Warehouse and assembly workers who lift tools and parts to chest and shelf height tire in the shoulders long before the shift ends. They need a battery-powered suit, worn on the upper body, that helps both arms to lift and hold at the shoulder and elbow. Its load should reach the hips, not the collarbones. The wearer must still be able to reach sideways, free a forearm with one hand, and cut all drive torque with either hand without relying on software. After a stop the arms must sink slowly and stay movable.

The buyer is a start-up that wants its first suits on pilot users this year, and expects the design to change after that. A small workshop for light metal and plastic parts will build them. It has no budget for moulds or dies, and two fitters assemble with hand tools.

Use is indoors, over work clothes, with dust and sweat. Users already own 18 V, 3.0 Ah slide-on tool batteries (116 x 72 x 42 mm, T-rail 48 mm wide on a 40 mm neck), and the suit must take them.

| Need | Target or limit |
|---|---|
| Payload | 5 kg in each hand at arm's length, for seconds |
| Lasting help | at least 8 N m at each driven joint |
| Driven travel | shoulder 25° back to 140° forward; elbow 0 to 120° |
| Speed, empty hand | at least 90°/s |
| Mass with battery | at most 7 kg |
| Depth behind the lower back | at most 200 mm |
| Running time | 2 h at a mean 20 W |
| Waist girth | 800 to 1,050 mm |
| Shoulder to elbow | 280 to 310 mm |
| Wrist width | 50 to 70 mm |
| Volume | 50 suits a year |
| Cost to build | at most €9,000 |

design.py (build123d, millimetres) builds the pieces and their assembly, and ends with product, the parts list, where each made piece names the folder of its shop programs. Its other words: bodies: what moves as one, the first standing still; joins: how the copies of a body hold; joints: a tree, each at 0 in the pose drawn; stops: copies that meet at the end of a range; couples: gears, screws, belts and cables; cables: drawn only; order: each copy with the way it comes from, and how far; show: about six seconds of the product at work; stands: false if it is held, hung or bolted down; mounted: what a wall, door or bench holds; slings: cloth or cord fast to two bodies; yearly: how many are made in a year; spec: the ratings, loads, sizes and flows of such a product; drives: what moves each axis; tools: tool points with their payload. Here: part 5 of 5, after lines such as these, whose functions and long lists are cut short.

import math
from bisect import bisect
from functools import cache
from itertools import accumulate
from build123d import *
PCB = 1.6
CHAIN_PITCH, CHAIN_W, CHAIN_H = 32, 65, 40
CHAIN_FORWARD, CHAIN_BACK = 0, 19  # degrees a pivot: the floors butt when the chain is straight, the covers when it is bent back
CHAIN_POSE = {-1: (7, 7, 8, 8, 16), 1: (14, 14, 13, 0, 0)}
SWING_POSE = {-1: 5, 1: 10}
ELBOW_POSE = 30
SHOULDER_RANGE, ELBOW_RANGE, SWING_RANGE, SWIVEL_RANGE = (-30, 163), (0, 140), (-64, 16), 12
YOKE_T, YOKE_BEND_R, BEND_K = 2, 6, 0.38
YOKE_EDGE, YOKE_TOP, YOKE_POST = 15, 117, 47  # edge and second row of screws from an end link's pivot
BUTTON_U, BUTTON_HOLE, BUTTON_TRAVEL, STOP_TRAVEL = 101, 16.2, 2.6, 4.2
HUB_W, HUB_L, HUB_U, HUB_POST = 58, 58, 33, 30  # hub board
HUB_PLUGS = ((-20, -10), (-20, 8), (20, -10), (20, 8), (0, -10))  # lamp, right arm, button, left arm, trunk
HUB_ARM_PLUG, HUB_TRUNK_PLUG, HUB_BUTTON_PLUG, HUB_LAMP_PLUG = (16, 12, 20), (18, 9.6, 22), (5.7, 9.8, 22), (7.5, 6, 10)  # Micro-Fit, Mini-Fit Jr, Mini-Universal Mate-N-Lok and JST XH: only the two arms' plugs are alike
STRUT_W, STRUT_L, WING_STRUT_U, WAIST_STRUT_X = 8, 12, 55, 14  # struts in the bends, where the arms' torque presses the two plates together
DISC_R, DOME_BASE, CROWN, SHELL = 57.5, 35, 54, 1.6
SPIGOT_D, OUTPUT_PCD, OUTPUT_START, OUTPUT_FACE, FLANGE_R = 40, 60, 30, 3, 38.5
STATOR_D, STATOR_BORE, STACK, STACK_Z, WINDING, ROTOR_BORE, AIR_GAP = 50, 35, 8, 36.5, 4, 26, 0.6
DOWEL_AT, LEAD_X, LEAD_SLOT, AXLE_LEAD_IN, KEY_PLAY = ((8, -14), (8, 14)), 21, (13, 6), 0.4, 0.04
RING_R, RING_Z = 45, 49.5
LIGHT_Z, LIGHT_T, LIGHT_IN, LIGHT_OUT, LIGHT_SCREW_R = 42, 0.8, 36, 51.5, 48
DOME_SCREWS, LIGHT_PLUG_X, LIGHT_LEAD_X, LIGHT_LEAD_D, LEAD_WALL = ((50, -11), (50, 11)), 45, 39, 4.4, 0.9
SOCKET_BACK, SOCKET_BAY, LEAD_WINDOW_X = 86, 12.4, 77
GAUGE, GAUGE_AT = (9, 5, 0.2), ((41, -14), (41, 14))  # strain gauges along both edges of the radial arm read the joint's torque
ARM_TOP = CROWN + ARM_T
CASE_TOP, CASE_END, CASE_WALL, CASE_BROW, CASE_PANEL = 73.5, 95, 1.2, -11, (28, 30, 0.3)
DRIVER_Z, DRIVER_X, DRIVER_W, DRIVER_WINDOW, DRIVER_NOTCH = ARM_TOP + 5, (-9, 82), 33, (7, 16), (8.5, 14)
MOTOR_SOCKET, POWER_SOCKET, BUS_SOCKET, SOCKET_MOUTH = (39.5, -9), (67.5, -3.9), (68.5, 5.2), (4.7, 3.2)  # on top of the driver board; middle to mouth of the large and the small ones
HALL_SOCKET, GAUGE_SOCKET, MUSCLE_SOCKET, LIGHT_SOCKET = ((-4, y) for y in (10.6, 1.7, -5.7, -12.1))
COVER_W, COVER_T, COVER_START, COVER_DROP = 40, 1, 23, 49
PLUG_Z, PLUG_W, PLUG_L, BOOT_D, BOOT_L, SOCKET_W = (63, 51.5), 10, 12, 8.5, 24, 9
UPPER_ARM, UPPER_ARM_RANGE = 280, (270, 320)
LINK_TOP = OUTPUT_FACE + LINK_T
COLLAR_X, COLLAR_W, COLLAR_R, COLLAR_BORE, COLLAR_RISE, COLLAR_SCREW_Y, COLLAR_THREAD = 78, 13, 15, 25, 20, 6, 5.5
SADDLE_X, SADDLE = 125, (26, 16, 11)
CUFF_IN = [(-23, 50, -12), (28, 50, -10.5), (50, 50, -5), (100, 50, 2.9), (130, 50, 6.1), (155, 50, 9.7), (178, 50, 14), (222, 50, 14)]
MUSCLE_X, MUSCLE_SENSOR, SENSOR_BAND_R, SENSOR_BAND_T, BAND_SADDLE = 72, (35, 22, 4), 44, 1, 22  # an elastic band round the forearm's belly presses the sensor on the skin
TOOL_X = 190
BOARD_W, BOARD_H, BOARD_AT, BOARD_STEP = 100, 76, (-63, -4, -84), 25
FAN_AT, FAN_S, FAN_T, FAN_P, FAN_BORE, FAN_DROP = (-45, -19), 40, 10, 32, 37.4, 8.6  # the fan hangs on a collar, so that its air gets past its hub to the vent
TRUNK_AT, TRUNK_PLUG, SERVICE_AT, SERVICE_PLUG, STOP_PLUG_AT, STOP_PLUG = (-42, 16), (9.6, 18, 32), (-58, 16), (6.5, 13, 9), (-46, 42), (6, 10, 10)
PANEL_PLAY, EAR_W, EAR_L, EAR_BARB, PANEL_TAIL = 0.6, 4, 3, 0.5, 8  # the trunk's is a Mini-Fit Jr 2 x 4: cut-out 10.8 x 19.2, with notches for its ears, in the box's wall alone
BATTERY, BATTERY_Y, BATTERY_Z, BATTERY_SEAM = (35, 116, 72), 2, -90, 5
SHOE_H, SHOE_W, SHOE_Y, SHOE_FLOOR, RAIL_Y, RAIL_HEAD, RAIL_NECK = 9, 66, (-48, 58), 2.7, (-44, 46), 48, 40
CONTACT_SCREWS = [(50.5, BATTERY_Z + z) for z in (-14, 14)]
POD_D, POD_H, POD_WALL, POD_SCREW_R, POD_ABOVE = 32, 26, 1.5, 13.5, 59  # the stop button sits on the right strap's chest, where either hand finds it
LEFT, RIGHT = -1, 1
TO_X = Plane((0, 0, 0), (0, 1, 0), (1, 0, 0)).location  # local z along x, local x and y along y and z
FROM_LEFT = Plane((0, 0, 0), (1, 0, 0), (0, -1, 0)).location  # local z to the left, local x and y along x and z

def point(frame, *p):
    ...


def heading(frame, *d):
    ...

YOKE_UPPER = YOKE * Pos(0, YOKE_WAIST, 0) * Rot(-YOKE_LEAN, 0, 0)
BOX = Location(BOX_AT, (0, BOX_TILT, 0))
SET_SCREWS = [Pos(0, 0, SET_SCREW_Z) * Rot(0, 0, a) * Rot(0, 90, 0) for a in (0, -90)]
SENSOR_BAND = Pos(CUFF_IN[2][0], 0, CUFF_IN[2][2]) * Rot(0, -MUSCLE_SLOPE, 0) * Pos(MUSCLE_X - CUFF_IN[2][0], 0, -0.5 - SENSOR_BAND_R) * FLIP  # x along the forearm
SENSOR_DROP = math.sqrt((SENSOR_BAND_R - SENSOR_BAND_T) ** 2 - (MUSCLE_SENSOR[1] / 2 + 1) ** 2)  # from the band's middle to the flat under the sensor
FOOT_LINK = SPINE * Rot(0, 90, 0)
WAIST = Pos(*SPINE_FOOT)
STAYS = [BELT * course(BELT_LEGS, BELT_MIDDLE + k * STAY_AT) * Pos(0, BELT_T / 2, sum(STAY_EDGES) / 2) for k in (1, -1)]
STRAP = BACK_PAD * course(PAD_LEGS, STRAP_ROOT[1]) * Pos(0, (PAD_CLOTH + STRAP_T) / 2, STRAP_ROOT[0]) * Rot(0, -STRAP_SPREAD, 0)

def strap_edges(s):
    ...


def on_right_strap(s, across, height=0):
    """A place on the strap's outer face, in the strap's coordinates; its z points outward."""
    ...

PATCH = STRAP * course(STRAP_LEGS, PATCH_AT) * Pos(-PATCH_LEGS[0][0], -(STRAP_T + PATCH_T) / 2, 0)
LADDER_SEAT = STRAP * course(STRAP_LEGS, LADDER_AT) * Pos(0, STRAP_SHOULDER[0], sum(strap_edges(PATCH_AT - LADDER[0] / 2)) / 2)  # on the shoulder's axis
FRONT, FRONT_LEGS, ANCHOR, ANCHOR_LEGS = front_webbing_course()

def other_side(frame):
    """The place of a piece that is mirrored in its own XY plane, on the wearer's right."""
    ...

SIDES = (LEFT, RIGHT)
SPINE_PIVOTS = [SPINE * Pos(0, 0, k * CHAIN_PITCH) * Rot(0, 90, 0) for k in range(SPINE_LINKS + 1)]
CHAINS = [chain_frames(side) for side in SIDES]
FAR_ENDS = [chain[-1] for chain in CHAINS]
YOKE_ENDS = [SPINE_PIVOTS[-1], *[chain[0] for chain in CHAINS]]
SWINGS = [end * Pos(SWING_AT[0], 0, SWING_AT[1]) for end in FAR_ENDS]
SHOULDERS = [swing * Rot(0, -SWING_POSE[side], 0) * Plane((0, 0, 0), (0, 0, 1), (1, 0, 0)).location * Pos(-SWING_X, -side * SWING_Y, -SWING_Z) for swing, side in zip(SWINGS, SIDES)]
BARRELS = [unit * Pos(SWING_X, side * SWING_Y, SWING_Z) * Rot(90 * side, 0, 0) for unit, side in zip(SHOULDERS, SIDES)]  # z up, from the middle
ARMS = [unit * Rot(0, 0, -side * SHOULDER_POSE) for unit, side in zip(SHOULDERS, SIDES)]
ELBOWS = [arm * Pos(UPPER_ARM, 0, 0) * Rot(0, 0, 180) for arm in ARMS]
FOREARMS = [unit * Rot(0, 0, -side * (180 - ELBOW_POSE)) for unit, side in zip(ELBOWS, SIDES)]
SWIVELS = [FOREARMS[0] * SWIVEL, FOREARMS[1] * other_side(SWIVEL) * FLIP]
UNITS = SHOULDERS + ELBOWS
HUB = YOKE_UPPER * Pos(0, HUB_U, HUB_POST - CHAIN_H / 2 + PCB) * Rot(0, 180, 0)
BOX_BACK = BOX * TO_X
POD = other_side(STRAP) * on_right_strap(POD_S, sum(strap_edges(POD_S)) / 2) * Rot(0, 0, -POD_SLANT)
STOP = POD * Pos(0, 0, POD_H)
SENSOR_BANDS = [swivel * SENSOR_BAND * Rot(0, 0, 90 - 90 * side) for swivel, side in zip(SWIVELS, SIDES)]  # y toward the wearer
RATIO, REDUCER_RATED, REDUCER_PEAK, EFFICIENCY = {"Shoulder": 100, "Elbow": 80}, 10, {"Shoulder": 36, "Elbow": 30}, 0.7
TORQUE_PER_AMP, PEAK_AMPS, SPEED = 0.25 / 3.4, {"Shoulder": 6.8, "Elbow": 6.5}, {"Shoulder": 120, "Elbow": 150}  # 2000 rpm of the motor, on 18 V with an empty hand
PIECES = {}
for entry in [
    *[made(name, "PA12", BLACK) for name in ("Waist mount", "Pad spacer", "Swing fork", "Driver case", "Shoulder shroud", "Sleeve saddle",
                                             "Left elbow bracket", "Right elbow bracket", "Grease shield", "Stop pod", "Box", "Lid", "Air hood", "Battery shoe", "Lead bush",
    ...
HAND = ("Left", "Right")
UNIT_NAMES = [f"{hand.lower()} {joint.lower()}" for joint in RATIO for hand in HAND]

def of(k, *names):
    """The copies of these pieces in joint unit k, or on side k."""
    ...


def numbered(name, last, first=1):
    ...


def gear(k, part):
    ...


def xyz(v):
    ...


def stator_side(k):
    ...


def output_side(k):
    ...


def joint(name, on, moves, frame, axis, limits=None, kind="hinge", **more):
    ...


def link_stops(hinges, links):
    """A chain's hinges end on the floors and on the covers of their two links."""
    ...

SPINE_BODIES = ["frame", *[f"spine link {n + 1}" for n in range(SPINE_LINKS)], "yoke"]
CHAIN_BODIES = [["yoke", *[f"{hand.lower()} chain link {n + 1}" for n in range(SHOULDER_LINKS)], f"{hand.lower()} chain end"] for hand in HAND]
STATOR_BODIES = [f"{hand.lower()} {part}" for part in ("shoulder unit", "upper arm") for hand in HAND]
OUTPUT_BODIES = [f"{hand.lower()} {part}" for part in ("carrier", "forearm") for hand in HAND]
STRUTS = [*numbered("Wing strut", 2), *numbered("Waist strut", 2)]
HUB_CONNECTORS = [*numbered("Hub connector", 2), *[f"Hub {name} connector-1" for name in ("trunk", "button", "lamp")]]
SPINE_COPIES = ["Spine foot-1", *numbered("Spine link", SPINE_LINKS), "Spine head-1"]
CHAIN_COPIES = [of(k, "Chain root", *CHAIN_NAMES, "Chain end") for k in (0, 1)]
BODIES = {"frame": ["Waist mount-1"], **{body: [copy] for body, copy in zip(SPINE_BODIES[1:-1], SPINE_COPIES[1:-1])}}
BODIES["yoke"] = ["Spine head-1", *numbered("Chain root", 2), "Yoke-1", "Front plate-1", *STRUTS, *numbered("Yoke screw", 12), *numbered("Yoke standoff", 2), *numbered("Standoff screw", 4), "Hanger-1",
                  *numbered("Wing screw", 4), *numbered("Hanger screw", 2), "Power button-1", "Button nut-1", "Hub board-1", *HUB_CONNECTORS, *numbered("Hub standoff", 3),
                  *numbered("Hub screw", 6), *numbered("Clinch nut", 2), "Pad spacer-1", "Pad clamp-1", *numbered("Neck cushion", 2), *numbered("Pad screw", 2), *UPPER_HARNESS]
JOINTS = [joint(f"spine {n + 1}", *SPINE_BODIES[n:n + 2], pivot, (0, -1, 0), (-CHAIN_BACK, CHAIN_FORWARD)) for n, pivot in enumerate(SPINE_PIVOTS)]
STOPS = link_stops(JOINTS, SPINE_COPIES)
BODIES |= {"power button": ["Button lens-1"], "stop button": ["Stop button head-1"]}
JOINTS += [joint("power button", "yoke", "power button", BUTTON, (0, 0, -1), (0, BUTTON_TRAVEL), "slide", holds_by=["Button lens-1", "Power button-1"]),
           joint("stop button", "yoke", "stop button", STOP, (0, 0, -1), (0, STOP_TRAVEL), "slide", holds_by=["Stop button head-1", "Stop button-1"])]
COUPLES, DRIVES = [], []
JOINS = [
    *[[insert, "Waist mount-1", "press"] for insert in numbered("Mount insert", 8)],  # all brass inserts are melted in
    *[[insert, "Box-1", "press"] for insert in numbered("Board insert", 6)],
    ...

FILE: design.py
for k, (hand, side) in enumerate(zip(HAND, SIDES)):
    name, chain, block, bracket, strap = hand.lower(), CHAIN_BODIES[k], f"{hand} swing block-1", f"{hand} elbow bracket-1", f"{hand} shoulder strap-1"
    (fork,), (carrier,), (cuff,) = of(k, "Swing fork"), of(k, "Shoulder carrier"), of(k, "Forearm cuff")
    BODIES |= {body: [copy] for body, copy in zip(chain[1:-1], CHAIN_COPIES[k][1:-1])}
    BODIES[chain[-1]] = [CHAIN_COPIES[k][-1], *of(k, "Swing fork", "Fork screw", "Swing shim", "Swing pin", "Swing washer", "Swing disc spring", "Swing nut")]
    BODIES[STATOR_BODIES[k]] = [block, *stator_side(k), *of(k, "Swing block bolt", "Swing bush")]
    BODIES[OUTPUT_BODIES[k]] = [*output_side(k), *of(k, "Shoulder carrier", "Shoulder shroud", "Shroud screw", "Carrier screw")]
    BODIES[STATOR_BODIES[k + 2]] = [*of(k, "Upper-arm link", "Nut plate", "Link screw", "Cable collar", "Sleeve saddle", "Saddle insert", "Guide screw", "Elbow block", "Elbow block bolt"), *stator_side(k + 2)]
    BODIES[OUTPUT_BODIES[k + 2]] = [bracket, *output_side(k + 2), *of(k, "Bracket screw")]
    BODIES[f"{name} cuff"] = of(k, "Forearm cuff", "Cuff liner", "Cuff hook tape", "Cuff strap", "Strap pad", "Sensor band", "Muscle sensor", "Swivel cap", "Cap nut", "Cuff washer", "Cuff screw")
    swing, length = [a - SWING_POSE[side] for a in SWING_RANGE], [a - UPPER_ARM for a in UPPER_ARM_RANGE]
    # Chain and swivel swing freely: the wearer's arm, in its cuff, moves them and holds them. The swing's nut gives it 1.5 N m of drag, between shims and bushes.
    hinges = [joint(f"{name} chain {n + 1}", *chain[n:n + 2], CHAINS[k][n + 1], (0, 1, 0), (bent - CHAIN_BACK, bent + CHAIN_FORWARD), after={f"{name} shoulder": 90})
              for n, bent in enumerate(CHAIN_POSE[side])]
    JOINTS += [
        *hinges,
        joint(f"{name} swing", chain[-1], STATOR_BODIES[k], SWINGS[k], (0, -1, 0), swing, holds_by=[of(k, "Swing shim")[0], of(k, "Swing bush")[0]],
              after={f"{name} shoulder": 45, **{f"{name} chain {n + 1}": bent - CHAIN_BACK for n, bent in enumerate(CHAIN_POSE[side])}}),
        joint(f"{name} shoulder", STATOR_BODIES[k], OUTPUT_BODIES[k], SHOULDERS[k], (0, 0, side), SHOULDER_RANGE),
        joint(f"{name} arm length", OUTPUT_BODIES[k], STATOR_BODIES[k + 2], ARMS[k] * Pos(SADDLE_X, 0, OUTPUT_FACE), (1, 0, 0), length, "slide", holds_by=[*of(k, "Nut plate"), carrier]),
        joint(f"{name} elbow", STATOR_BODIES[k + 2], OUTPUT_BODIES[k + 2], ELBOWS[k], (0, 0, side), [a - ELBOW_POSE for a in ELBOW_RANGE]),
        joint(f"{name} cuff swivel", OUTPUT_BODIES[k + 2], f"{name} cuff", SWIVELS[k], (0, 0, 1), (-SWIVEL_RANGE, SWIVEL_RANGE), holds_by="hand"),
    ]
    STOPS += [
        *link_stops(hinges, CHAIN_COPIES[k]),
        *[{"joint": f"{name} swing", "at": a, "between": [block, fork]} for a in swing],
        *[{"joint": f"{name} arm length", "at": a, "between": [screw, carrier]} for a, screw in zip(length, of(k, "Link screw")[::3])],
        *[{"joint": f"{name} cuff swivel", "at": a, "between": [cuff, bracket]} for a in (-SWIVEL_RANGE, SWIVEL_RANGE)],
    ]
    JOINS += [
        *[[bush, block, "press"] for bush in of(k, "Swing bush")],
        *[[insert, *of(k, "Sleeve saddle"), "press"] for insert in of(k, "Saddle insert")],
        *[[piece, cuff, "glue"] for piece in of(k, "Cuff liner", "Cuff hook tape", "Sensor band")],
        [*of(k, "Muscle sensor", "Sensor band"), "glue"], [*of(k, "Strap pad", "Cuff strap"), "glue"],
        [strap, "Back pad-1", "sew"], [f"{hand} strap binding-1", strap, "sew"], *[[piece, strap, "sew"] for piece in of(k, "Front webbing", "Ladder lock") + [f"{hand} strap patch-1"]],
        *[[*of(k, "Adjuster", webbing), "clamp"] for webbing in ("Front webbing", "Front anchor")],  # the webbing is drawn through its buckle to length; the anchor's loop is not drawn
    ]

for k, name in enumerate(UNIT_NAMES):
    BODIES[f"{name} rotor"] = [gear(k, "wave generator"), *of(k, "Rotor hub", "Motor rotor", "Rotor bearing outer ring", "Generator set screw", "Generator clip")]
    JOINTS.append(joint(f"{name} rotor", STATOR_BODIES[k], f"{name} rotor", UNITS[k], (0, 0, SIDES[k % 2])))
    kind = list(RATIO)[k // 2]
    COUPLES.append({"follows": f"{name} rotor", "drive": name, "ratio": -RATIO[kind], "between": [gear(k, "wave generator"), gear(k, "flexspline")], "unit": True})
    # The suit assists: the peak lifts the payload at arm's length, for seconds. In lasting work the controller holds each joint to its rated torque, and the wearer carries the rest.
    peak = min(REDUCER_PEAK[kind], int(round(PEAK_AMPS[kind] * TORQUE_PER_AMP * RATIO[kind] * EFFICIENCY, 3)))
    DRIVES.append({"joint": name, "by": of(k, "Motor stator", "Motor rotor"), "rated": REDUCER_RATED, "peak": peak, "speed": SPEED[kind], "brake": False})
    JOINS += [
        *[[piece, *of(k, seat), "glue"] for part, seat in (("Motor stator", "Motor housing"), ("Motor rotor", "Rotor hub"), ("Rotor bearing outer ring", "Rotor hub"), ("Sensor rod", "Output flange"),
                                                           ("Magnet holder", "Sensor rod"), ("Sensor magnet", "Magnet holder"), ("Lead bush", "Radial arm"), ("Torque gauge", "Radial arm")) for piece in of(k, part)],
        *[[piece, *of(k, seat), "press"] for part, seat in (("Ring dowel", "Output flange"), ("Output dowel", "Output flange"), ("Seam dowel", "Gear housing"), ("Arm dowel", "Motor housing"))
          for piece in of(k, part)],
        *[[plug, *of(k, "Joint socket"), "press"] for plug in of(k, "Power plug", "Bus plug")],  # latched, and let go by a thumb
        *[[piece, *of(k, "Driver board"), "solder"] for piece in of(k, "Bridge chip", "Driver spacer")],
        [*of(k, "Grease shield"), gear(k, "circular spline"), "glue"],
        [*of(k, "Generator clip", "Rotor hub"), "snap"],
    ]


# ---------------------------------------------------------------- order of assembly
def put(names, frame=None, way=(0, 0, 1), travel=60, **more):
    names = [names] if isinstance(names, str) else names
    return {"put": names, **({"from": xyz(heading(frame, *way)), "travel": travel} if frame is not None else {}), **more}


def group(name, steps, *place, **more):
    """Steps that build a group aside, and the one that puts it on."""
    return [{"group": name, "steps": steps}, put(f"@{name}", *place, **more)]


BELOW, ALONG, AGAINST = (0, 0, -1), (1, 0, 0), (-1, 0, 0)


def joint_unit_steps(k):
    unit, name = UNITS[k], UNIT_NAMES[k]
    above, below = lambda *names: put(of(k, *names), unit), lambda *names: put(of(k, *names), unit, BELOW)
    rings = zip(of(k, "Rotor bearing inner ring"), of(k, "Rotor bearing outer ring"))
    rotor = [put(of(k, "Rotor hub")), above("Rotor axle"), *[put(list(pair), unit) for pair in rings], above("Bearing spacer"), put(gear(k, "wave generator"), unit, BELOW),
             *[put(screw, unit * place, travel=20) for screw, place in zip(of(k, "Generator set screw"), SET_SCREWS)], put(of(k, "Generator clip"), unit, AGAINST, 20)]
    cap = [put(of(k, "Dome")), below("Light board"), below("Light board screw"), above("Light ring"),
           *group(f"{name} radial arm", [put(of(k, "Radial arm")), above("Torque gauge")], unit), above("Dome screw")]
    return [
        put(of(k, "Gear housing")), above("Seam dowel"), put(gear(k, "stop ring"), unit, BELOW), below("Output bearing inner ring", "Output bearing outer ring"), below("Inner clamp ring"), below("Inner clamp screw"),
        *group(f"{name} flange", [put(of(k, "Output flange")), below("Output dowel")], unit, BELOW), above("Ring dowel"), above("Outer clamp screw"), put(gear(k, "flexspline"), unit), above("Flexspline screw"),
        put(gear(k, "circular spline"), unit), above("Spline screw"), *group(f"{name} rotor", rotor, unit), above("Grease shield"), above("Motor rotor"),
        *group(f"{name} stator", [put(of(k, "Motor housing")), below("Motor stator", "Motor windings", "Hall board")], unit),
        above("Housing screw"), above("Axle nut"), put(of(k, "Sensor rod"), unit, BELOW, 80),
        *group(f"{name} magnet", [put(of(k, "Magnet holder")), above("Sensor magnet")], unit), above("Arm dowel"),
        *group(f"{name} cap", cap, unit), above("Arm bolt"), above("Lead bush"),
    ]


def driver_steps(k):
    """The board is screwed down and all its leads are plugged, from above, before the case goes over it."""
    unit = UNITS[k]
    board = [put(of(k, "Driver board")), put(of(k, "Bridge chip"), unit), put(of(k, "Driver spacer"), unit, BELOW)]
    return [
        *group(f"{UNIT_NAMES[k]} driver", board, unit), put(of(k, "Driver screw"), unit), put(of(k, "Joint socket"), unit, ALONG, 40),
        *[put(of(k, name), unit) for name in ("Driver case", "Case screw", "Heat pad")],
        put(of(k, "Joint cover"), path=[xyz(heading(unit, *ALONG) * 2), xyz(heading(unit, 0, 0, 1) * 70)]),
        put(of(k, "Cover screw"), unit), put(of(k, "Cover end screw", "Cover foot screw"), unit, ALONG, 7),
        *[put(of(k, f"{way} plug", f"{way} boot"), unit, ALONG, 12) for way in ("Power", "Bus")],
    ]


def arm_steps(k):
    hand, arm, swivel, barrel, end = HAND[k], ARMS[k], SWIVELS[k], BARRELS[k], FAR_ENDS[k]
    name, (upper, lower) = hand.lower(), of(k, "Swing bush")
    above, below = lambda *names: put(of(k, *names), arm), lambda *names: put(of(k, *names), arm, BELOW)
    shoulder = [
        *joint_unit_steps(k),
        *group(f"{name} carrier", [put(of(k, "Shoulder carrier")), above("Shoulder shroud"), below("Shroud screw")], arm, BELOW), below("Carrier screw"),
        *group(f"{name} swing block", [put(f"{hand} swing block-1"), put(upper, barrel), put(lower, barrel, BELOW)], SHOULDERS[k], ALONG),
        above("Swing block bolt"), *driver_steps(k),
    ]
    saddle = group(f"{name} saddle", [put(of(k, "Sleeve saddle")), below("Saddle insert")], arm)
    bolts, closure = of(k, "Elbow block bolt"), of(k, "Cuff hook tape", "Cuff strap")
    link = [put(of(k, "Upper-arm link")), above("Cable collar"), *saddle, below("Guide screw"), above("Elbow block"), put(bolts[4:], arm, BELOW)]
    band = group(f"{name} sensor band", [put(of(k, "Sensor band")), put(of(k, "Muscle sensor"), SENSOR_BANDS[k], ALONG)], swivel, BELOW)
    cuff = [put(of(k, "Forearm cuff")), put(of(k, "Cuff liner"), swivel, ALONG), *band, put(closure, swivel, ALONG), put(of(k, "Strap pad"), swivel, ALONG)]
    elbow = [
        *joint_unit_steps(k + 2), put(f"{hand} elbow bracket-1", arm, BELOW), below("Bracket screw"), *group(f"{name} link", link, ELBOWS[k], ALONG), put(bolts[:4], arm), *driver_steps(k + 2),
        put(of(k, "Swivel cap"), swivel, travel=30), put(of(k, "Cap nut"), swivel, travel=30), *group(f"{name} cuff", cuff, swivel, BELOW, 30),
        *[put(of(k, part), swivel, BELOW, 30) for part in ("Cuff washer", "Cuff screw")],
    ]
    return [
        put(of(k, "Swing fork"), end, BELOW, 20), put(of(k, "Fork screw"), end, BELOW, 20), *group(f"{name} shoulder", shoulder, end, BELOW, 40),
        put(of(k, "Swing shim"), end, AGAINST, 30), put(of(k, "Swing pin"), barrel, BELOW, 85), *[put(of(k, part), barrel, travel=15) for part in ("Swing washer", "Swing disc spring", "Swing nut")],
        *group(f"{name} lower arm", elbow, arm, (0, 0, 1), 30), put(of(k, "Nut plate"), arm, BELOW, 20), above("Link screw"),
    ]


def yoke_steps():
    ends, facing = list(enumerate(YOKE_ENDS)), YOKE_UPPER
    pair = lambda name, n: numbered(name, 2 * n + 2, 2 * n + 1)
    hub = [put("Hub board-1"), put(HUB_CONNECTORS, HUB)]
    front = [put("Front plate-1"), put(numbered("Clinch nut", 2), facing), put(STRUTS, facing), put(numbered("Hub standoff", 3), facing), put(numbered("Hub screw", 6, 4), facing, BELOW),
             put(pair("Yoke standoff", 0), YOKE_ENDS[0]), put(pair("Standoff screw", 1), YOKE_ENDS[0], BELOW, 20),
             *group("hub", hub, facing), put(numbered("Hub screw", 3), facing)]
    cover = [put("Yoke-1"), put(["Power button-1", "Button lens-1"], facing), put("Button nut-1", facing, BELOW)]
    second_rows = [pair("Standoff screw", 0), pair("Wing screw", 0), pair("Wing screw", 1)]
    return [
        *group("front plate", front, YOKE_ENDS[0], AGAINST), put(pair("Yoke screw", 3), YOKE_ENDS[0], BELOW, 20),
        *[step for k in (0, 1) for step in (put(CHAIN_COPIES[k], YOKE_ENDS[k + 1]), put(pair("Yoke screw", k + 4), YOKE_ENDS[k + 1], BELOW, 20))],
        *group("yoke", cover, facing), *[put(row, end) for n, end in ends for row in (pair("Yoke screw", n), second_rows[n])],
        put("Hanger-1", facing, (0, 1, 0)), put(numbered("Hanger screw", 2), facing, (0, 1, 0)),
    ]


def box_steps():
    behind = lambda names, travel=90: put(names, BOX_BACK, travel=travel)
    lid = [put("Lid-1"), behind("Window-1"), behind("Battery shoe-1"), put(numbered("Shoe screw", 4), BOX_BACK, BELOW), behind("Battery contacts-1"), put(numbered("Contact screw", 2), BOX_BACK, BELOW)]
    return [
        *group("box", [put("Box-1"), behind(numbered("Board insert", 6)), put("Top plate-1", BOX), put(numbered("Top plate screw", 4), BOX), put("Vent ring-1", BOX)], BOX_BACK),
        behind(numbered("Box screw", 4)), put(["Fan frame-1", "Fan rotor-1"], path=[xyz(heading(BOX, *BELOW) * 22), xyz(heading(BOX, *ALONG) * 80)]),
        put(numbered("Fan screw", 4), BOX, travel=25), put(numbered("Fan nut", 4), path=[xyz(heading(BOX, *BELOW) * 22), xyz(heading(BOX, *ALONG) * 80)]),
        put(["Trunk connector-1", "Service connector-1", "Stop connector-1"], BOX, travel=20),
        behind("Power board-1"), behind(numbered("Board standoff", 4)), behind("Controller board-1"), behind(numbered("Board screw", 6)),
        *group("hood", [put("Air hood-1"), put("Filter mat-1", BOX * FROM_LEFT, BELOW)], BOX * FROM_LEFT), put(numbered("Hood screw", 4), BOX * FROM_LEFT), *group("lid", lid, BOX_BACK), behind(numbered("Lid screw", 4)),
    ]


def harness_steps():
    sewn = lambda *names: put(list(names), in_place="threaded")
    harness = [put("Belt-1"), put("Lumbar pad-1", TO_X), sewn("Belt binding-1"), put("Lumbar binding-1", TO_X), put("Belt flap-1", TO_X, BELOW), put("Left tension strap-1", TO_X), put("Right tension strap-1", TO_X),
               put("Back pad-1", TO_X, BELOW), sewn("Pad binding-1")]
    for k, (hand, place) in enumerate(zip(HAND, (lambda frame: frame, other_side))):
        anchor = [put(of(k, "Front anchor")), put(of(k, "Adjuster"), place(ANCHOR), ALONG, 30)]
        harness += [put(f"{hand} shoulder strap-1", TO_X, BELOW), sewn(f"{hand} strap binding-1"), put(f"{hand} strap patch-1", place(PATCH), (0, -1, 0), 15),
                    put(of(k, "Ladder lock"), place(LADDER_SEAT), (0, -1, 0), 15), put(of(k, "Belt stay"), STAYS[k], (0, 1, 0), 15), *group(f"{hand.lower()} anchor", anchor, TO_X, BELOW), sewn(*of(k, "Front webbing"))]
    pod = [put("Stop pod-1"), put(["Stop button-1", "Stop button head-1"], STOP), put("Stop button nut-1", STOP, BELOW, 35)]
    harness += [*group("stop pod", pod, POD), put(numbered("Pod washer", 2), POD, BELOW, 15), put(numbered("Pod screw", 2), POD, BELOW, 15)]
    return [put("Pad spacer-1", YOKE_UPPER, BELOW), *group("harness", harness, TO_X, BELOW), put("Back stiffener-1", TO_X, BELOW), put(numbered("Belt screw", 4), TO_X, BELOW),
            put("Pad clamp-1", YOKE_UPPER, BELOW, 30), put(numbered("Pad screw", 2), YOKE_UPPER, BELOW), put(numbered("Neck cushion", 2), YOKE_UPPER, BELOW, 30), put("Lumbar cushion-1", TO_X, BELOW)]


ORDER = [
    put("Waist mount-1"), put(numbered("Mount insert", 4), BOX_BACK), put(numbered("Mount insert", 8, 5), TO_X, BELOW),
    put(SPINE_COPIES[0], FOOT_LINK), put(numbered("Foot washer", 4), FOOT_LINK, BELOW), put(numbered("Foot screw", 4), FOOT_LINK, BELOW),
    *[put(link, in_place="opened") for link in SPINE_COPIES[1:]],  # each link's cheeks are sprung open over its neighbour's pins
    *yoke_steps(), *box_steps(), *harness_steps(), *arm_steps(0), *arm_steps(1), put("Battery-1", BOX, (0, -1, 0), 130),
]


# ---------------------------------------------------------------- cables
def lead(d, finish, *stops):
    """A cable through stops: (body, frame, place, direction), the last two in the frame's coordinates."""
    return {"d": d, "finish": finish, "through": [[body, xyz(point(frame, *place)), xyz(heading(frame, *way))] for body, frame, place, way in stops]}


def on(body, frame, *stops):
    return [(body, frame, place, way) for place, way in stops]


RED, BLUE, PALE, JACKET, BRAID, TAN = "#c8203c rubber", "#1f8fe8 rubber", "#f2f2ee rubber", "black rubber", "#2a2a2e fabric", "#d0a070 rubber"
ARM_CABLE, TRUNK_CABLE, OUT, UPWARD = 5, 7, (0, 0, 1), (0, 1, 0)
LOOM_WAVE = ((1, 8, -21), (3, 1, 21), (4, 26, -19))  # link, x in it, height: the looms lie in a wave in each shoulder chain
HUB_ROW = [HUB_U + y for _, y in HUB_PLUGS[:2]]


def through_chain(k, up, back):
    """From the hub along the wave in a shoulder chain, so far above and behind its middle."""
    side = SIDES[k]
    start = ("yoke", YOKE_UPPER, (side * (HUB_PLUGS[3][0] - up), HUB_ROW[1] + HUB_ARM_PLUG[1] / 2, back), UPWARD)
    crests = [(CHAIN_BODIES[k][n], CHAINS[k][n], (x, side * (height + up), back), ALONG) for n, x, height in LOOM_WAVE]
    return [start, ("yoke", CHAINS[k][0], (-YOKE_POST - 2, side * up, back), ALONG), *crests]


def arm_cables(k):
    """The wave in the chain pays out for the side swing. The elbow's pair crosses the shoulder on its axis, and its bow round the link pays out for the arm's length."""
    side, end, boot_end = SIDES[k], CHAIN_BODIES[k][-1], CASE_END + COVER_T + PLUG_L + BOOT_L

    def over_shoulder(way):
        under = on(STATOR_BODIES[k], SHOULDERS[k], ((124 + 3 * way, side * 68, 26), (-0.5, 0, -1)), ((100, side * 49, -5 + 3 * way), (-1, -side, -0.6)), ((22, side * 4, -12 + 3 * way), (-1, side * -0.2, 0)))
        return under + on(OUTPUT_BODIES[k], ARMS[k], ((22, side * -6, -12 + 3 * way), (1, side * -0.5, 0)), ((64 + 3 * way, side * -48, 3), (0.2, side * -0.2, 1)), ((65 + 3 * way, side * -21, 27), (0.3, side, 0.1)))

    cables = []
    for n, (z, marker) in enumerate(zip(PLUG_Z, (PALE, BLUE))):
        way = 1 - 2 * n
        cables.append(lead(ARM_CABLE, JACKET, *through_chain(k, 3, 3 * way), (end, FAR_ENDS[k], (36, side * 9, 7 + 4 * way), (1, side * 0.7, 0)), (STATOR_BODIES[k], SHOULDERS[k], (boot_end, 0, z), AGAINST)))
        drop = on(end, FAR_ENDS[k], ((32, side * -3, 5 + 3 * way), (1, 0, 0.3)), ((54 + 3 * way, side * -14, 7 + 3 * way), (1, -side, -0.6)), ((57 + 3 * way, side * -33, -14), (-0.4, -0.7 * side, -1)))
        sleeve = on(STATOR_BODIES[k + 2], ARMS[k], ((COLLAR_X + COLLAR_W, 0, LINK_TOP + COLLAR_RISE + 3 * way), ALONG), ((UPPER_ARM - boot_end, 0, z), ALONG))
        cables += [lead(ARM_CABLE, JACKET, *through_chain(k, -3, 3 * way), *drop, *over_shoulder(way), *sleeve), lead(ARM_CABLE + 3, marker, *drop[1:])]
    braid = on(STATOR_BODIES[k + 2], ARMS[k], ((COLLAR_X + COLLAR_W, 0, LINK_TOP + COLLAR_RISE), ALONG), ((UPPER_ARM - boot_end, 0, sum(PLUG_Z) / 2), (1, 0, 0.15)))
    return [*cables, lead(14, BRAID, *over_shoulder(0), *braid)]


def to_socket(foot, socket, mouth, way, across=0):
    """Up through the driver board's window, and in an arch, which leaves slack for plugging, to a socket's mouth."""
    (x, y), top = socket, DRIVER_Z + PCB
    return [((*foot, top), OUT), ((foot[0] + way * 6, (foot[1] + y + across) / 2, top + 5), (way, (y + across - foot[1]) / 8, 0)), ((x - way * mouth, y + across, top + 1.4), (way, 0, 0))]


def unit_leads(k):
    windings, board, under, (large, small) = STACK_Z + STACK + WINDING + 1.2, DRIVER_Z + PCB + 1.5, ARM_TOP + 2.6, SOCKET_MOUTH
    inside = lambda d, finish, *stops: lead(d, finish, *on(STATOR_BODIES[k], UNITS[k], *stops))
    notch = DRIVER_X[1] - DRIVER_NOTCH[0]
    phases = [(finish, (LEAD_X, 1.5 * n - 2.8), 1 + 2 * n) for n, finish in zip((-1, 0, 1), (RED, PALE, BLUE))]
    return [
        *[inside(1.4, finish, ((*foot, windings), OUT), *to_socket(foot, MOTOR_SOCKET, large, 1, across)) for finish, foot, across in phases],
        inside(1, JACKET, ((LEAD_X, 2.5, windings), OUT), *to_socket((LEAD_X, 2.5), HALL_SOCKET, small, -1)),  # a ribbon of 6 cores
        *[inside(0.8, finish, ((LIGHT_PLUG_X, y, LIGHT_Z + LIGHT_T + 1.4), AGAINST), ((LIGHT_LEAD_X, y, RING_Z - 1.5), OUT), ((LIGHT_LEAD_X, y, ARM_TOP), OUT), ((31, y - 5, under), AGAINST),
                 *to_socket((LEAD_X + 1, y - 6.5), LIGHT_SOCKET, small, -1, y)) for finish, y in ((RED, 0.5), (JACKET, -0.5))],
        *[inside(0.8, TAN, ((x - GAUGE[0] / 2, y, ARM_TOP + 0.5), AGAINST), ((31, 0.6 * y, under), (-1, -y / 20, 0)), *to_socket((LEAD_X + 2, 0.36 * y), GAUGE_SOCKET, small, -1, y / 14)) for x, y in GAUGE_AT],
        inside(3, RED, ((SOCKET_BACK, 0, PLUG_Z[0]), AGAINST), *[((x, POWER_SOCKET[1], board), AGAINST) for x in (notch, POWER_SOCKET[0] + large)]),
        inside(2.5, BLUE, ((SOCKET_BACK, 0, PLUG_Z[1]), AGAINST), (((SOCKET_BACK + notch) / 2, BUS_SOCKET[1] / 2, ARM_TOP), (-0.2, 0.3, 1)),
               *[((x, BUS_SOCKET[1], board), AGAINST) for x in (notch, BUS_SOCKET[0] + small)]),
    ]


def muscle_lead(k):
    """From the band along the forearm, across the elbow on its axis, and up through the elbow block to the driver board."""
    side, under = SIDES[k], ARM_TOP + 2.6
    return lead(1.2, TAN, (f"{HAND[k].lower()} cuff", SWIVELS[k] * SENSOR_BAND, (-MUSCLE_SENSOR[0] / 2, side * (1.5 - SENSOR_DROP), 0), AGAINST),
                *on(OUTPUT_BODIES[k + 2], FOREARMS[k], ((30, side * -26, -8), (-1, side * 0.3, 0)), ((7, side * -4, -5), (-1, side * 0.6, 0))),
                *on(STATOR_BODIES[k + 2], ELBOWS[k], ((8, 0, -5), ALONG), ((LEAD_WINDOW_X - 9, 0, -5), ALONG), ((LEAD_WINDOW_X, 0, LINK_TOP - 2), OUT), ((LEAD_WINDOW_X, 0, CROWN), OUT),
                    ((LEAD_WINDOW_X - 7, 0, under), AGAINST), ((39, 6, under), AGAINST), ((28, 6.5, under), AGAINST), *to_socket((LEAD_X, 6.5), MUSCLE_SOCKET, SOCKET_MOUTH[1], -1)))


def stop_lead():
    """Up the right strap, over the shoulder, behind the hub, and down the spine to the box."""
    strap, back = other_side(STRAP), -7
    along = [("yoke", strap * on_right_strap(s, sum(strap_edges(s)) / 2, 3.5), (0, 0, 0), (-2, (sum(strap_edges(s - 1)) - sum(strap_edges(s + 1))) / 2, 0)) for s in range(390, 100, -40)]
    return lead(3, JACKET, *on("yoke", POD, ((-9, 7, 3.5), AGAINST), ((-POD_D / 2 - 4, 7, 3.5), AGAINST)), *along,
                *on("yoke", YOKE_UPPER, ((44, 150, -42), (-0.5, -0.6, 1)), ((22, YOKE_TOP, -14), (0, -1, 0)), ((23, 74, -15), (0, -1, 0)), ((8, 35, -15), (-0.3, -1, 0)), ((0, 4, -12), (0, -1, 0))),
                ("yoke", YOKE_ENDS[0], (-YOKE_POST + 6, 0, back), ALONG), *[(body, pivot, (CHAIN_PITCH / 2, 0, back), ALONG) for body, pivot in zip(SPINE_BODIES[-2:0:-1], SPINE_PIVOTS[:0:-1])],
                ("frame", FOOT_LINK, (22, 3, back), ALONG), ("frame", FOOT_LINK, (54, 22, 6), (0.6, 1, 0.6)), ("frame", WAIST, (30, 48, -46), (1, 0.1, 0)),
                ("frame", BOX, (*STOP_PLUG_AT, STOP_PLUG[2]), BELOW))


def box_leads():
    power, control = (BOARD_AT[0] + PCB + k * (PCB + BOARD_STEP) for k in (0, 1))
    edge, inside = BOARD_AT[2] + BOARD_H / 2 - 6, lambda d, finish, *stops: lead(d, finish, *on("frame", BOX, *stops))
    return [
        *[inside(2.8, finish, ((SHOE_FLOOR, CONTACT_SCREWS[0][0], BATTERY_Z + z), AGAINST), ((-38, 52, BATTERY_Z + z), AGAINST), ((power + 5, 40, BATTERY_Z + 2 * z), (-1, -0.6, 0)))
          for finish, z in ((RED, 1.5), (JACKET, -1.5))],
        inside(2.5, JACKET, ((*STOP_PLUG_AT, -PANEL_TAIL), BELOW), ((-40, 40, edge - 6), BELOW), ((power + 6, 37, edge - 20), AGAINST)),
        *[inside(1.2, finish, ((FAN_AT[0], FAN_AT[1] - 19 + y, -FAN_DROP - FAN_T), BELOW), ((power + 3, -32 + y, edge), (-0.6, 0, -1))) for finish, y in ((RED, -0.7), (JACKET, 0.7))],
        inside(4.5, RED, ((power + 4, 26, edge), OUT), ((TRUNK_AT[0] - 2, TRUNK_AT[1] - 3, -PANEL_TAIL), OUT)),
        inside(3, BLUE, ((control + 3, 2, edge), OUT), ((TRUNK_AT[0] + 2, TRUNK_AT[1] + 4, -PANEL_TAIL), OUT)),
        inside(2.5, PALE, ((control + 3, -6, edge), OUT), ((-44, 6, -33), (-1, 0.6, 0.6)), ((*SERVICE_AT, -PANEL_TAIL), OUT)),
        inside(3, JACKET, ((power + 3, -48, BOARD_AT[2]), (0, -1, 0)), (((power + control) / 2 + 3, -61, BOARD_AT[2]), ALONG), ((control + 3, -48, BOARD_AT[2]), UPWARD)),
    ]


TRUNK = lead(
    TRUNK_CABLE, BRAID, ("frame", BOX, (*TRUNK_AT, TRUNK_PLUG[2]), OUT),
    *on("frame", WAIST, ((50, 38, -36), (-0.3, 1, 0)), ((39, 60, -58), (-0.3, 0, -1)), ((24, 36, -76), (-0.5, -1, 0)), ((10, 9, -60), (-0.3, -0.5, 1))),
    ("frame", FOOT_LINK, (20, 0, 0), AGAINST), *[(body, pivot, (CHAIN_PITCH / 2, 0, 0), AGAINST) for body, pivot in zip(SPINE_BODIES[1:-1], SPINE_PIVOTS[1:])],
    ("yoke", YOKE_ENDS[0], (-YOKE_POST, 0, 0), AGAINST), ("yoke", YOKE_UPPER, (0, HUB_ROW[0] - HUB_TRUNK_PLUG[1] / 2, 0), UPWARD),
)
BUTTON_LEADS = [
    lead(1.5, finish, *on("yoke", YOKE_UPPER, ((side * 4, BUTTON_U, CHAIN_H / 2 + YOKE_T - 33), (side * 0.5, -0.3, -0.4)), ((side * gap, WING_STRUT_U, 34 - reach), (0, -1, 0)),
                          ((side * reach, 34, z - 1), (0, -1, 0)), ((side * (HUB_PLUGS[2][0] + plug[0] / 2), HUB_ROW[0], z), (-side, 0, 0))))
    for side, plug, finish, gap, reach, z in ((LEFT, HUB_BUTTON_PLUG, RED, 35, 46, -10), (LEFT, HUB_BUTTON_PLUG, BLUE, 38, 41, -8), (RIGHT, HUB_LAMP_PLUG, RED, 35, 46, 1),
                                              (RIGHT, HUB_LAMP_PLUG, PALE, 38, 41, 3))
]

# Supply rails
#   18 V battery rail (15 to 20.5 V), 15 A lasting: tool battery, 2 leads of 1.5 mm2, 15 A blade fuse on the power board, which bears a lift's 27 A for its two seconds.
#     The yoke's button switches the main transistors (two in parallel, 4 milliohms, 0.9 W at 15 A).
#   18 V drive rail, 15 A, which the controller shares out: behind the 16 A stop relay and, in series, two soft-start transistors, so that the relay closes without load.
#     Trunk cable (2 x 2 cores of 1 mm2), hub board with an 8 A fuse for each joint, one cable (2 x 0.75 mm2, 6.8 A) to each joint.
#   5 V logic rail, 1 A: converter on the power board. Feeds the fan and the controller. Each driver board makes its own 3.3 V from the drive rail, and its gates' 12 V from the permit line.
# Stop circuit
#   Stop button: 4-core stop lead to the power board. One contact feeds the relay's coil and the permit line, through a latch; the other holds the gates of the permit line's
#     and the rail's transistors. The latch hangs on the battery's side, so it stays open when the button is let go, until the suit is switched off and on. The controller
#     reads the contact, and can cut rail and permit line itself.
#   Permit line, 18 V behind a 1 A fuse: trunk, hub and bus cables. Without it a driver's bridge is held in reset and has no gate supply, even while a sinking load feeds the rail.
# Loads and inputs
#   Each joint motor (peak 6.8 A at the shoulder, 6.5 A at the elbow): its driver board's 7 A bridge, through 3 phase leads; its current is measured both ways. No holding brake: whenever the bridge is off,
#     a transistor puts 2.5 ohms across the rectified phases, 5 A at most. It needs 3 V, so the wearer moves the joint freely up to about 30 degrees a second, and the
#     rated load sinks at about 70. The driver tests it at each start.
#   Hall sensors and the winding's thermistor: driver board, through the Hall lead. Output encoder and the link's inertial sensor: on the driver board.
#   Torque gauges: a full bridge on each radial arm, driver board, through the gauge leads. They read what the wearer and the load put on the joint, past the gear's friction.
#     The driver trims their zero with its DAC.
#   Muscle sensor in each forearm's elastic band: the elbow's driver board, through the muscle lead. The arm assists only while the hand grips, and otherwise follows without torque.
#   Light ring: driver board, through 2 light leads.
#   Drivers: controller board, over CAN in the trunk and bus cables. The trunk's inertial sensor: on the controller board. Service connector: controller board.
#   Fan: power board, 2 leads. Yoke button and its lamp: hub board, 4 leads, and on through the trunk.
# The looms are tied to the yoke's standoffs and the chain roots' webs, and slide in the shoulder chains and the collars; the ties are not drawn
CABLES = [TRUNK, stop_lead(), *BUTTON_LEADS, *box_leads(), *[cable for k in (0, 1) for cable in (*arm_cables(k), muscle_lead(k))], *[cable for k in range(len(UNITS)) for cable in unit_leads(k)]]


def posture(shoulder, elbow, reach):
    arm = {"shoulder": shoulder, "elbow": elbow, **{f"chain {n + 1}": reach for n in range(3)}}
    return {f"{hand.lower()} {name}": angle for hand in HAND for name, angle in arm.items()}


product = {
    "name": "Powered arm-assist suit",
    "yearly": 50,
    "pieces": PIECES,
    "bodies": BODIES,
    "joins": JOINS,
    "joints": JOINTS,
    "stops": STOPS,
    "couples": COUPLES,
    "drives": DRIVES,
    "tools": [{"on": f"Forearm cuff-{k + 1}", "at": xyz(point(swivel, TOOL_X, 0, CUFF_IN[-1][2] - CUFF_IN[-1][1])), "payload_kg": 5} for k, swivel in enumerate(SWIVELS)],
    "slings": [[copy, "yoke", "frame"] for copy in ("Back pad-1", *numbered("Front webbing", 2))],
    "cables": CABLES,
    "order": ORDER,
    "show": [
        {"light": True, "seconds": 0.5},
        {"move": posture(45, -10, 2), "seconds": 1.1},
        {"move": posture(20, 70, 0), "seconds": 1.3},
        {"move": posture(105, 20, 2), "seconds": 1.7},
        {"move": posture(0, 0, 0), "seconds": 1.6},
    ],
    "stands": False,
    "mounted": ["Waist mount-1"],  # worn: the wearer's hips carry it
    "spec": {"grams": 5800, "volts": 18, "watts": 20, "run_hours": 2},
}
